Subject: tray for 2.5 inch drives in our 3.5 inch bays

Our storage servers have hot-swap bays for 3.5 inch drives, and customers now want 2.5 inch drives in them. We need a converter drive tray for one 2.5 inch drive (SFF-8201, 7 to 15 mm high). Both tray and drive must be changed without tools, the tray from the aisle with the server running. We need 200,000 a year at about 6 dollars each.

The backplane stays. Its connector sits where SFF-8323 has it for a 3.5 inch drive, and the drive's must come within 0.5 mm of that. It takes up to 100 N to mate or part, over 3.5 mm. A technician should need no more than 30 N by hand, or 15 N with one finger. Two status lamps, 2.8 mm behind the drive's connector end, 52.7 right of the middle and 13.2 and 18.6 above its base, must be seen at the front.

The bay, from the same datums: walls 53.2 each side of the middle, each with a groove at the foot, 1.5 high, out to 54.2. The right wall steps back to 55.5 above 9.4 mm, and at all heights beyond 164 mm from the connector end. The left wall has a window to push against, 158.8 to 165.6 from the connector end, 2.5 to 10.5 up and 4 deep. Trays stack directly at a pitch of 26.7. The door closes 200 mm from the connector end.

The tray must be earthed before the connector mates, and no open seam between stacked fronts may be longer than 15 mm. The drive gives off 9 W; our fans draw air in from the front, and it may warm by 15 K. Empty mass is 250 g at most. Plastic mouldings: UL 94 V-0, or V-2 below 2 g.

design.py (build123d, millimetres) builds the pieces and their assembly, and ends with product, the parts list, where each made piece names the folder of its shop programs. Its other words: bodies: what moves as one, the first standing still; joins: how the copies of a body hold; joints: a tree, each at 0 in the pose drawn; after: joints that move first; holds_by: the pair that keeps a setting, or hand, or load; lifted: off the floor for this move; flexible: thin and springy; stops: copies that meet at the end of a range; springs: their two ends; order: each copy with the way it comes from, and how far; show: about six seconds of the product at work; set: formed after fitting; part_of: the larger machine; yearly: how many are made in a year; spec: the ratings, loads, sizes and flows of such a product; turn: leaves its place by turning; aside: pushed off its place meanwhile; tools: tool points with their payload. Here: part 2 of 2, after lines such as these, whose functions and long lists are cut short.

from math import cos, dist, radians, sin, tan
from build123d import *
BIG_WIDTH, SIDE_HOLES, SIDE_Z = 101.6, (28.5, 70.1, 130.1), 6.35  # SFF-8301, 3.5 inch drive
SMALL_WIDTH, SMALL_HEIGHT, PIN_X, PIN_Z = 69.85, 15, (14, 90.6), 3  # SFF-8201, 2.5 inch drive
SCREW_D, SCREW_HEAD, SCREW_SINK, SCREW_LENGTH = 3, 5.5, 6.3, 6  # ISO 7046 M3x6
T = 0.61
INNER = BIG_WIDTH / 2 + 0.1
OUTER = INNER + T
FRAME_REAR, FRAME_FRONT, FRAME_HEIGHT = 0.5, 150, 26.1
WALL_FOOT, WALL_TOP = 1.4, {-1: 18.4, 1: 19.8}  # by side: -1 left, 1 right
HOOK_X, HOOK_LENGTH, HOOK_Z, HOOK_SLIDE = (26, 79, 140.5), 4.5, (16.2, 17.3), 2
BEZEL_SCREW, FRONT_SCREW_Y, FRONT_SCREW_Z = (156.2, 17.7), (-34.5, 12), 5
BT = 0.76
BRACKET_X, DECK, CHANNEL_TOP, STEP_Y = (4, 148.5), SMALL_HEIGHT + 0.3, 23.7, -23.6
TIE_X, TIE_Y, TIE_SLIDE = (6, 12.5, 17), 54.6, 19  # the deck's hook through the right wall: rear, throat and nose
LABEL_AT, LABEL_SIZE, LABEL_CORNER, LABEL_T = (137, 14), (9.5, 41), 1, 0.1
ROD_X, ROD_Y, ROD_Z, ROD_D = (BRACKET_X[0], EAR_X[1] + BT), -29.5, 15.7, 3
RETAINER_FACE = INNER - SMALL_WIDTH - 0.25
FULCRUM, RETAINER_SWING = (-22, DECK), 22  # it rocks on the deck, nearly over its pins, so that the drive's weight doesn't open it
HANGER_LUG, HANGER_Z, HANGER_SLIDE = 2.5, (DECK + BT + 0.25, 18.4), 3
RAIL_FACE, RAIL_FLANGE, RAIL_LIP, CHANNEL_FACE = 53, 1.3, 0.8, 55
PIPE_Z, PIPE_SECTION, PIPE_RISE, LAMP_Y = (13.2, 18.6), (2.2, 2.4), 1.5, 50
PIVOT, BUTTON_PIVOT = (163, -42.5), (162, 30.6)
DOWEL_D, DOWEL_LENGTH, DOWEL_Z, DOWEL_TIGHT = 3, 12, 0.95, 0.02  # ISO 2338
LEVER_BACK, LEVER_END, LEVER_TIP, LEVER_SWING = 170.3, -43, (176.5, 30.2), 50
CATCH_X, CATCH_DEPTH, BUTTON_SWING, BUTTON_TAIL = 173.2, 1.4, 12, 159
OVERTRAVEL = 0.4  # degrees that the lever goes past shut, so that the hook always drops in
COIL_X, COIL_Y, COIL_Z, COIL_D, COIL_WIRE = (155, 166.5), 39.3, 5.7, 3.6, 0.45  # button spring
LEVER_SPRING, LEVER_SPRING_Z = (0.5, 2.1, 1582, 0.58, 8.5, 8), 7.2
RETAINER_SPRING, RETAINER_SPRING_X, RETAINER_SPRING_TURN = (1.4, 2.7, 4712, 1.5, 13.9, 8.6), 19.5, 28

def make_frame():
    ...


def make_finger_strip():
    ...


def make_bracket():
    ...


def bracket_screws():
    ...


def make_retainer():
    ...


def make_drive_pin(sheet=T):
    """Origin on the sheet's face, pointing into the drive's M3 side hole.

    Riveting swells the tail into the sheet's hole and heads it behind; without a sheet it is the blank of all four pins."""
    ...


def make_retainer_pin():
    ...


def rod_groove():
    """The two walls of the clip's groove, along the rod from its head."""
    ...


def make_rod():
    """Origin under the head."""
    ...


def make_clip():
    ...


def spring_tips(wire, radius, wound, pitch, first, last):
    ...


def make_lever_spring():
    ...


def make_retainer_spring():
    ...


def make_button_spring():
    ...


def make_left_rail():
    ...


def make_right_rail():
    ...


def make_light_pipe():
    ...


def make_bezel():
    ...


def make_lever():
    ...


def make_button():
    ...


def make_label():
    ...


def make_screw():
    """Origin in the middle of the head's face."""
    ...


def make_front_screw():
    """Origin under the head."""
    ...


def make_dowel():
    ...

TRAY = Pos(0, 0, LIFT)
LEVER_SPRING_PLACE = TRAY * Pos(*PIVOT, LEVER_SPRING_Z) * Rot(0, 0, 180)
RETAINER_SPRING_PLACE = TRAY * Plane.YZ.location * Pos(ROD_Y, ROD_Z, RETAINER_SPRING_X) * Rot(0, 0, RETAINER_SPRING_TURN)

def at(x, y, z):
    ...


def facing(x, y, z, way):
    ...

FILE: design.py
if __name__ == "__main__":
    drive_pin, retainer_pin, pipe = make_drive_pin(), make_retainer_pin(), make_light_pipe()
    screw, front_screw, dowel = make_screw(), make_front_screw(), make_dowel()
    assembly = Compound(children=[
        TRAY * make_frame(),  # Frame-1
        TRAY * make_finger_strip(),  # Finger strip-1
        TRAY * make_bracket(),  # Bracket-1
        TRAY * make_retainer(),  # Retainer-1
        *[facing(x, INNER, PIN_Z, (0, -1, 0)) * drive_pin for x in PIN_X],  # Drive pin
        *[facing(x, RETAINER_FACE, PIN_Z, (0, 1, 0)) * retainer_pin for x in PIN_X],  # Retainer pin
        facing(ROD_X[1], ROD_Y, ROD_Z, (1, 0, 0)) * make_rod(),  # Rod-1
        facing(ROD_X[1] + rod_groove()[0], ROD_Y, ROD_Z, (1, 0, 0)) * make_clip(),  # Clip-1
        RETAINER_SPRING_PLACE * make_retainer_spring(),  # Retainer spring-1
        TRAY * make_left_rail(),  # Left rail-1
        TRAY * make_right_rail(),  # Right rail-1
        *[Pos(at(0, 0, z)) * pipe for z in PIPE_Z],  # Light pipe
        TRAY * make_bezel(),  # Bezel-1
        TRAY * make_lever(),  # Lever-1
        LEVER_SPRING_PLACE * make_lever_spring(),  # Lever spring-1
        TRAY * make_button(),  # Button-1
        facing(COIL_X[0], COIL_Y, COIL_Z, (1, 0, 0)) * make_button_spring(),  # Button spring-1
        *[Pos(at(*p, DOWEL_Z)) * dowel for p in (PIVOT, BUTTON_PIVOT)],  # Pivot pin
        *[facing(x, side * RAIL_FACE, SIDE_Z, (0, side, 0)) * screw for x, side in bracket_screws()],  # Screw
        facing(BEZEL_SCREW[0], -RAIL_FACE, BEZEL_SCREW[1], (0, -1, 0)) * screw,  # Screw-4
        *[facing(FRAME_FRONT - T, y, FRONT_SCREW_Z, (-1, 0, 0)) * front_screw for y in FRONT_SCREW_Y],  # Front screw
        Pos(at(*LABEL_AT, DECK + BT)) * make_label(),  # Label-1
    ])

lever_tips, retainer_tips = ([(place * Pos(tip)).position for tip in spring_tips(*sizes)]
                             for place, sizes in ((LEVER_SPRING_PLACE, LEVER_SPRING), (RETAINER_SPRING_PLACE, RETAINER_SPRING)))
product = {
    "name": "3.5 to 2.5 inch converter drive tray",
    "yearly": 200000,
    "part_of": "storage server",
    "pieces": {
        "Frame": {"folder": "frame", "material": "stainless steel 304", "finish": "stainless steel"},
        "Finger strip": {"folder": "finger_strip", "material": "stainless spring steel 301", "finish": "stainless steel", "flexible": True},
        "Bracket": {"folder": "bracket", "material": "galvanised steel DX51D", "finish": "zinc steel"},
        "Retainer": {"folder": "retainer", "material": "stainless steel 304", "finish": "stainless steel"},
        "Drive pin": {"folder": "drive_pin", "material": "cold-heading steel C10C", "finish": "nickel", "set": True},
        "Retainer pin": {"folder": "retainer_pin", "material": "cold-heading steel C10C", "finish": "nickel", "set": True},
        "Rod": {"folder": "rod", "material": "cold-heading steel C10C", "finish": "nickel"},
        "Retainer spring": {"folder": "retainer_spring", "material": "stainless spring steel 301", "finish": "stainless steel", "flexible": True},
        "Left rail": {"folder": "left_rail", "material": "PC-ABS V0", "finish": "black plastic"},
        "Right rail": {"folder": "right_rail", "material": "PC-ABS V0", "finish": "black plastic"},
        "Light pipe": {"folder": "light_pipe", "material": "PC V2", "finish": "clear"},
        "Bezel": {"folder": "bezel", "material": "PC-ABS V0", "finish": "black plastic"},
        "Lever": {"folder": "lever", "material": "PC V0", "finish": "black plastic"},
        "Lever spring": {"folder": "lever_spring", "material": "stainless spring steel 301", "finish": "stainless steel", "flexible": True},
        "Button": {"folder": "button", "material": "PC-ABS V0", "finish": "#7a3444 plastic"},
        "Button spring": {"folder": "button_spring", "material": "stainless steel 304", "finish": "stainless steel"},  # hard-drawn wire
        "Label": {"folder": "label", "material": "PET", "finish": "white plastic"},
        "Pivot pin": {"bought": "ISO2338 3x12"},
        "Clip": {"bought": "E-clip GB/T 896 2.5", "material": "spring steel", "finish": "blackened steel", "flexible": True},
        "Front screw": {"bought": "TAPPING 2.9x9.5"},
        "Screw": {"bought": "countersunk cross-head screw ISO 7046 M3x6 with locking patch", "material": "steel", "finish": "nickel", "grams": 0.35,
                  "threads": [{"male": True, "d": SCREW_D, "pitch": 0.5, "from": [0, 0, (SCREW_D - SCREW_SINK) / 2], "to": [0, 0, -SCREW_LENGTH]}]},
    },
    "bodies": {"frame": ["Frame-1"], "retainer": ["Retainer-1", "Retainer pin-1", "Retainer pin-2"], "lever": ["Lever-1"], "button": ["Button-1"]},
    "joins": [
        *[[f"Drive pin-{i}", "Frame-1", "stake"] for i in (1, 2)],
        *[[f"Retainer pin-{i}", "Retainer-1", "stake"] for i in (1, 2)],
        # a light push fit: each pin is shut in between its blind seat and the frame's bottom plate
        *[[f"Pivot pin-{i}", "Bezel-1", "press"] for i in (1, 2)],
        *[[f"Light pipe-{i}", "Right rail-1", "press"] for i in (1, 2)],
        ["Finger strip-1", "Frame-1", "weld"],  # a row of laser spots along the spine
        ["Bezel-1", "Frame-1", "snap"],  # the barb only keeps the bezel on until its screws are driven
        ["Clip-1", "Rod-1", "snap"],
        ["Label-1", "Bracket-1", "glue"],
    ],
    "joints": [
        {"name": "button", "type": "hinge", "on": "frame", "moves": "button", "at": at(*BUTTON_PIVOT, 6), "axis": [0, 0, 1], "range": [0, BUTTON_SWING]},
        {"name": "lever", "type": "hinge", "on": "frame", "moves": "lever", "at": at(*PIVOT, 6), "axis": [0, 0, -1], "range": [-OVERTRAVEL, LEVER_SWING],
         "after": {"button": BUTTON_SWING}, "holds_by": ["Button-1", "Lever-1"]},  # on closing, its ramp moves the button
        {"name": "retainer", "type": "hinge", "on": "frame", "moves": "retainer", "at": at(50, *FULCRUM), "axis": [-1, 0, 0],
         "range": [0, RETAINER_SWING], "lifted": True},
    ],
    "stops": [
        *[{"joint": "button", "at": angle, "between": ["Button-1", "Bezel-1"]} for angle in (0, BUTTON_SWING)],
        *[{"joint": "lever", "at": angle, "between": ["Lever-1", "Bezel-1"]} for angle in (-OVERTRAVEL, LEVER_SWING)],
        *[{"joint": "retainer", "at": angle, "between": ["Retainer-1", "Rod-1"]} for angle in (0, RETAINER_SWING)],
    ],
    "springs": [
        {"copy": "Button spring-1", "from": ["frame", at(COIL_X[0], COIL_Y, COIL_Z)], "to": ["button", at(COIL_X[1], COIL_Y, COIL_Z)]},
        {"copy": "Lever spring-1", "from": ["frame", lever_tips[0]], "to": ["lever", lever_tips[1]]},
        {"copy": "Retainer spring-1", "from": ["frame", retainer_tips[1]], "to": ["retainer", retainer_tips[0]]},
    ],
    "order": [
        {"put": ["Frame-1"]},
        {"put": ["Drive pin-1", "Drive pin-2"], "from": [0, -1, 0], "travel": 10},
        {"put": ["Finger strip-1"], "path": [[0, 0, 2.5], [35, 0, 0]]},
        {"put": ["Left rail-1"], "turn": {"at": at(75, -OUTER, WALL_FOOT), "axis": [1, 0, 0], "angle": 6}, "path": [[0, 0, -0.55], [0, -15, 0]]},
        {"group": "lit rail", "steps": [{"put": ["Right rail-1"]}, {"put": ["Light pipe-1", "Light pipe-2"], "from": [0, -1, 0], "travel": 15}]},
        {"put": ["@lit rail"], "path": [[HOOK_SLIDE, 0, 0], [0, 15, 0]]},
        {"group": "handle", "steps": [{"put": ["Lever-1"]}, {"put": ["Lever spring-1"], "from": [0, 0, 1], "travel": 10}]},
        {"group": "front", "steps": [
            {"put": ["Bezel-1"]},
            {"put": ["Button spring-1"], "from": [1, 0, 0], "travel": 30},
            {"put": ["Button-1"], "from": [1, 0, 0], "travel": 30},
            {"put": ["Pivot pin-2"], "from": [0, 0, -1], "travel": 15},
            {"put": ["@handle"], "path": [[0, -2, 0], [30, 0, 0]]},
            {"put": ["Pivot pin-1"], "from": [0, 0, -1], "travel": 15}]},
        {"put": ["@front"], "from": [1, 0, 0], "travel": 40},
        {"put": ["Front screw-1", "Front screw-2"], "from": [-1, 0, 0], "travel": 12},
        {"put": ["Screw-4"], "from": [0, -1, 0], "travel": 12},
        {"group": "retainer", "steps": [{"put": ["Retainer-1"]}, {"put": ["Retainer pin-1", "Retainer pin-2"], "from": [0, 1, 0], "travel": 10}]},
        {"group": "converter", "steps": [
            {"put": ["Bracket-1"]},
            {"put": ["Retainer spring-1"], "from": [0, 0, -1], "travel": 30},
            {"put": ["@retainer"], "path": [[0, -HANGER_SLIDE, 0], [0, 0, -30]], "aside": {"Retainer spring-1": [0, -HANGER_SLIDE - 3, 0]}},
            {"put": ["Rod-1"], "from": [1, 0, 0], "travel": 110},
            {"put": ["Clip-1"], "from": [0, 0, -1], "travel": 20},
            {"put": ["Label-1"], "from": [0, 0, 1], "travel": 15}]},
        {"put": ["@converter"], "path": [[-TIE_SLIDE, 0, 0], [0, 0, 35]]},
        {"put": ["Screw-1", "Screw-2"], "from": [0, -1, 0], "travel": 12},
        {"put": ["Screw-3"], "from": [0, 1, 0], "travel": 12},
    ],
    "show": [
        {"move": {"retainer": RETAINER_SWING}, "seconds": 0.8}, {"move": {"retainer": 0}, "seconds": 0.5},
        {"move": {"button": BUTTON_SWING}, "seconds": 0.7}, {"move": {"lever": LEVER_SWING}, "seconds": 1.2}, {"move": {"button": 0}, "seconds": 0.5},
        {"move": {"lever": 5}, "seconds": 1.3}, {"move": {"button": BUTTON_SWING}, "seconds": 0.3}, {"move": {"lever": 0}, "seconds": 0.3},
        {"move": {"button": 0}, "seconds": 0.4},
    ],
    "spec": {
        # the pocket lies between frame and retainer and takes only a 2.5 inch drive; the rails fit the chassis maker's own bay
        "mates": [["Retainer-1", "drive 2.5 bay"]],
        "swap": {"pull": [1, 0, 0], "grip": "Lever-1", "release": "button", "tools": False},
        "air": {"in": [1, 0, 0], "watts": 9, "rise": 15},
        "size": [182, 111, 27], "grams": 200,
        "loads": [{"joint": "lever", "newtons": 30}, {"joint": "button", "newtons": 10}, {"joint": "retainer", "newtons": 15}],
    },
}
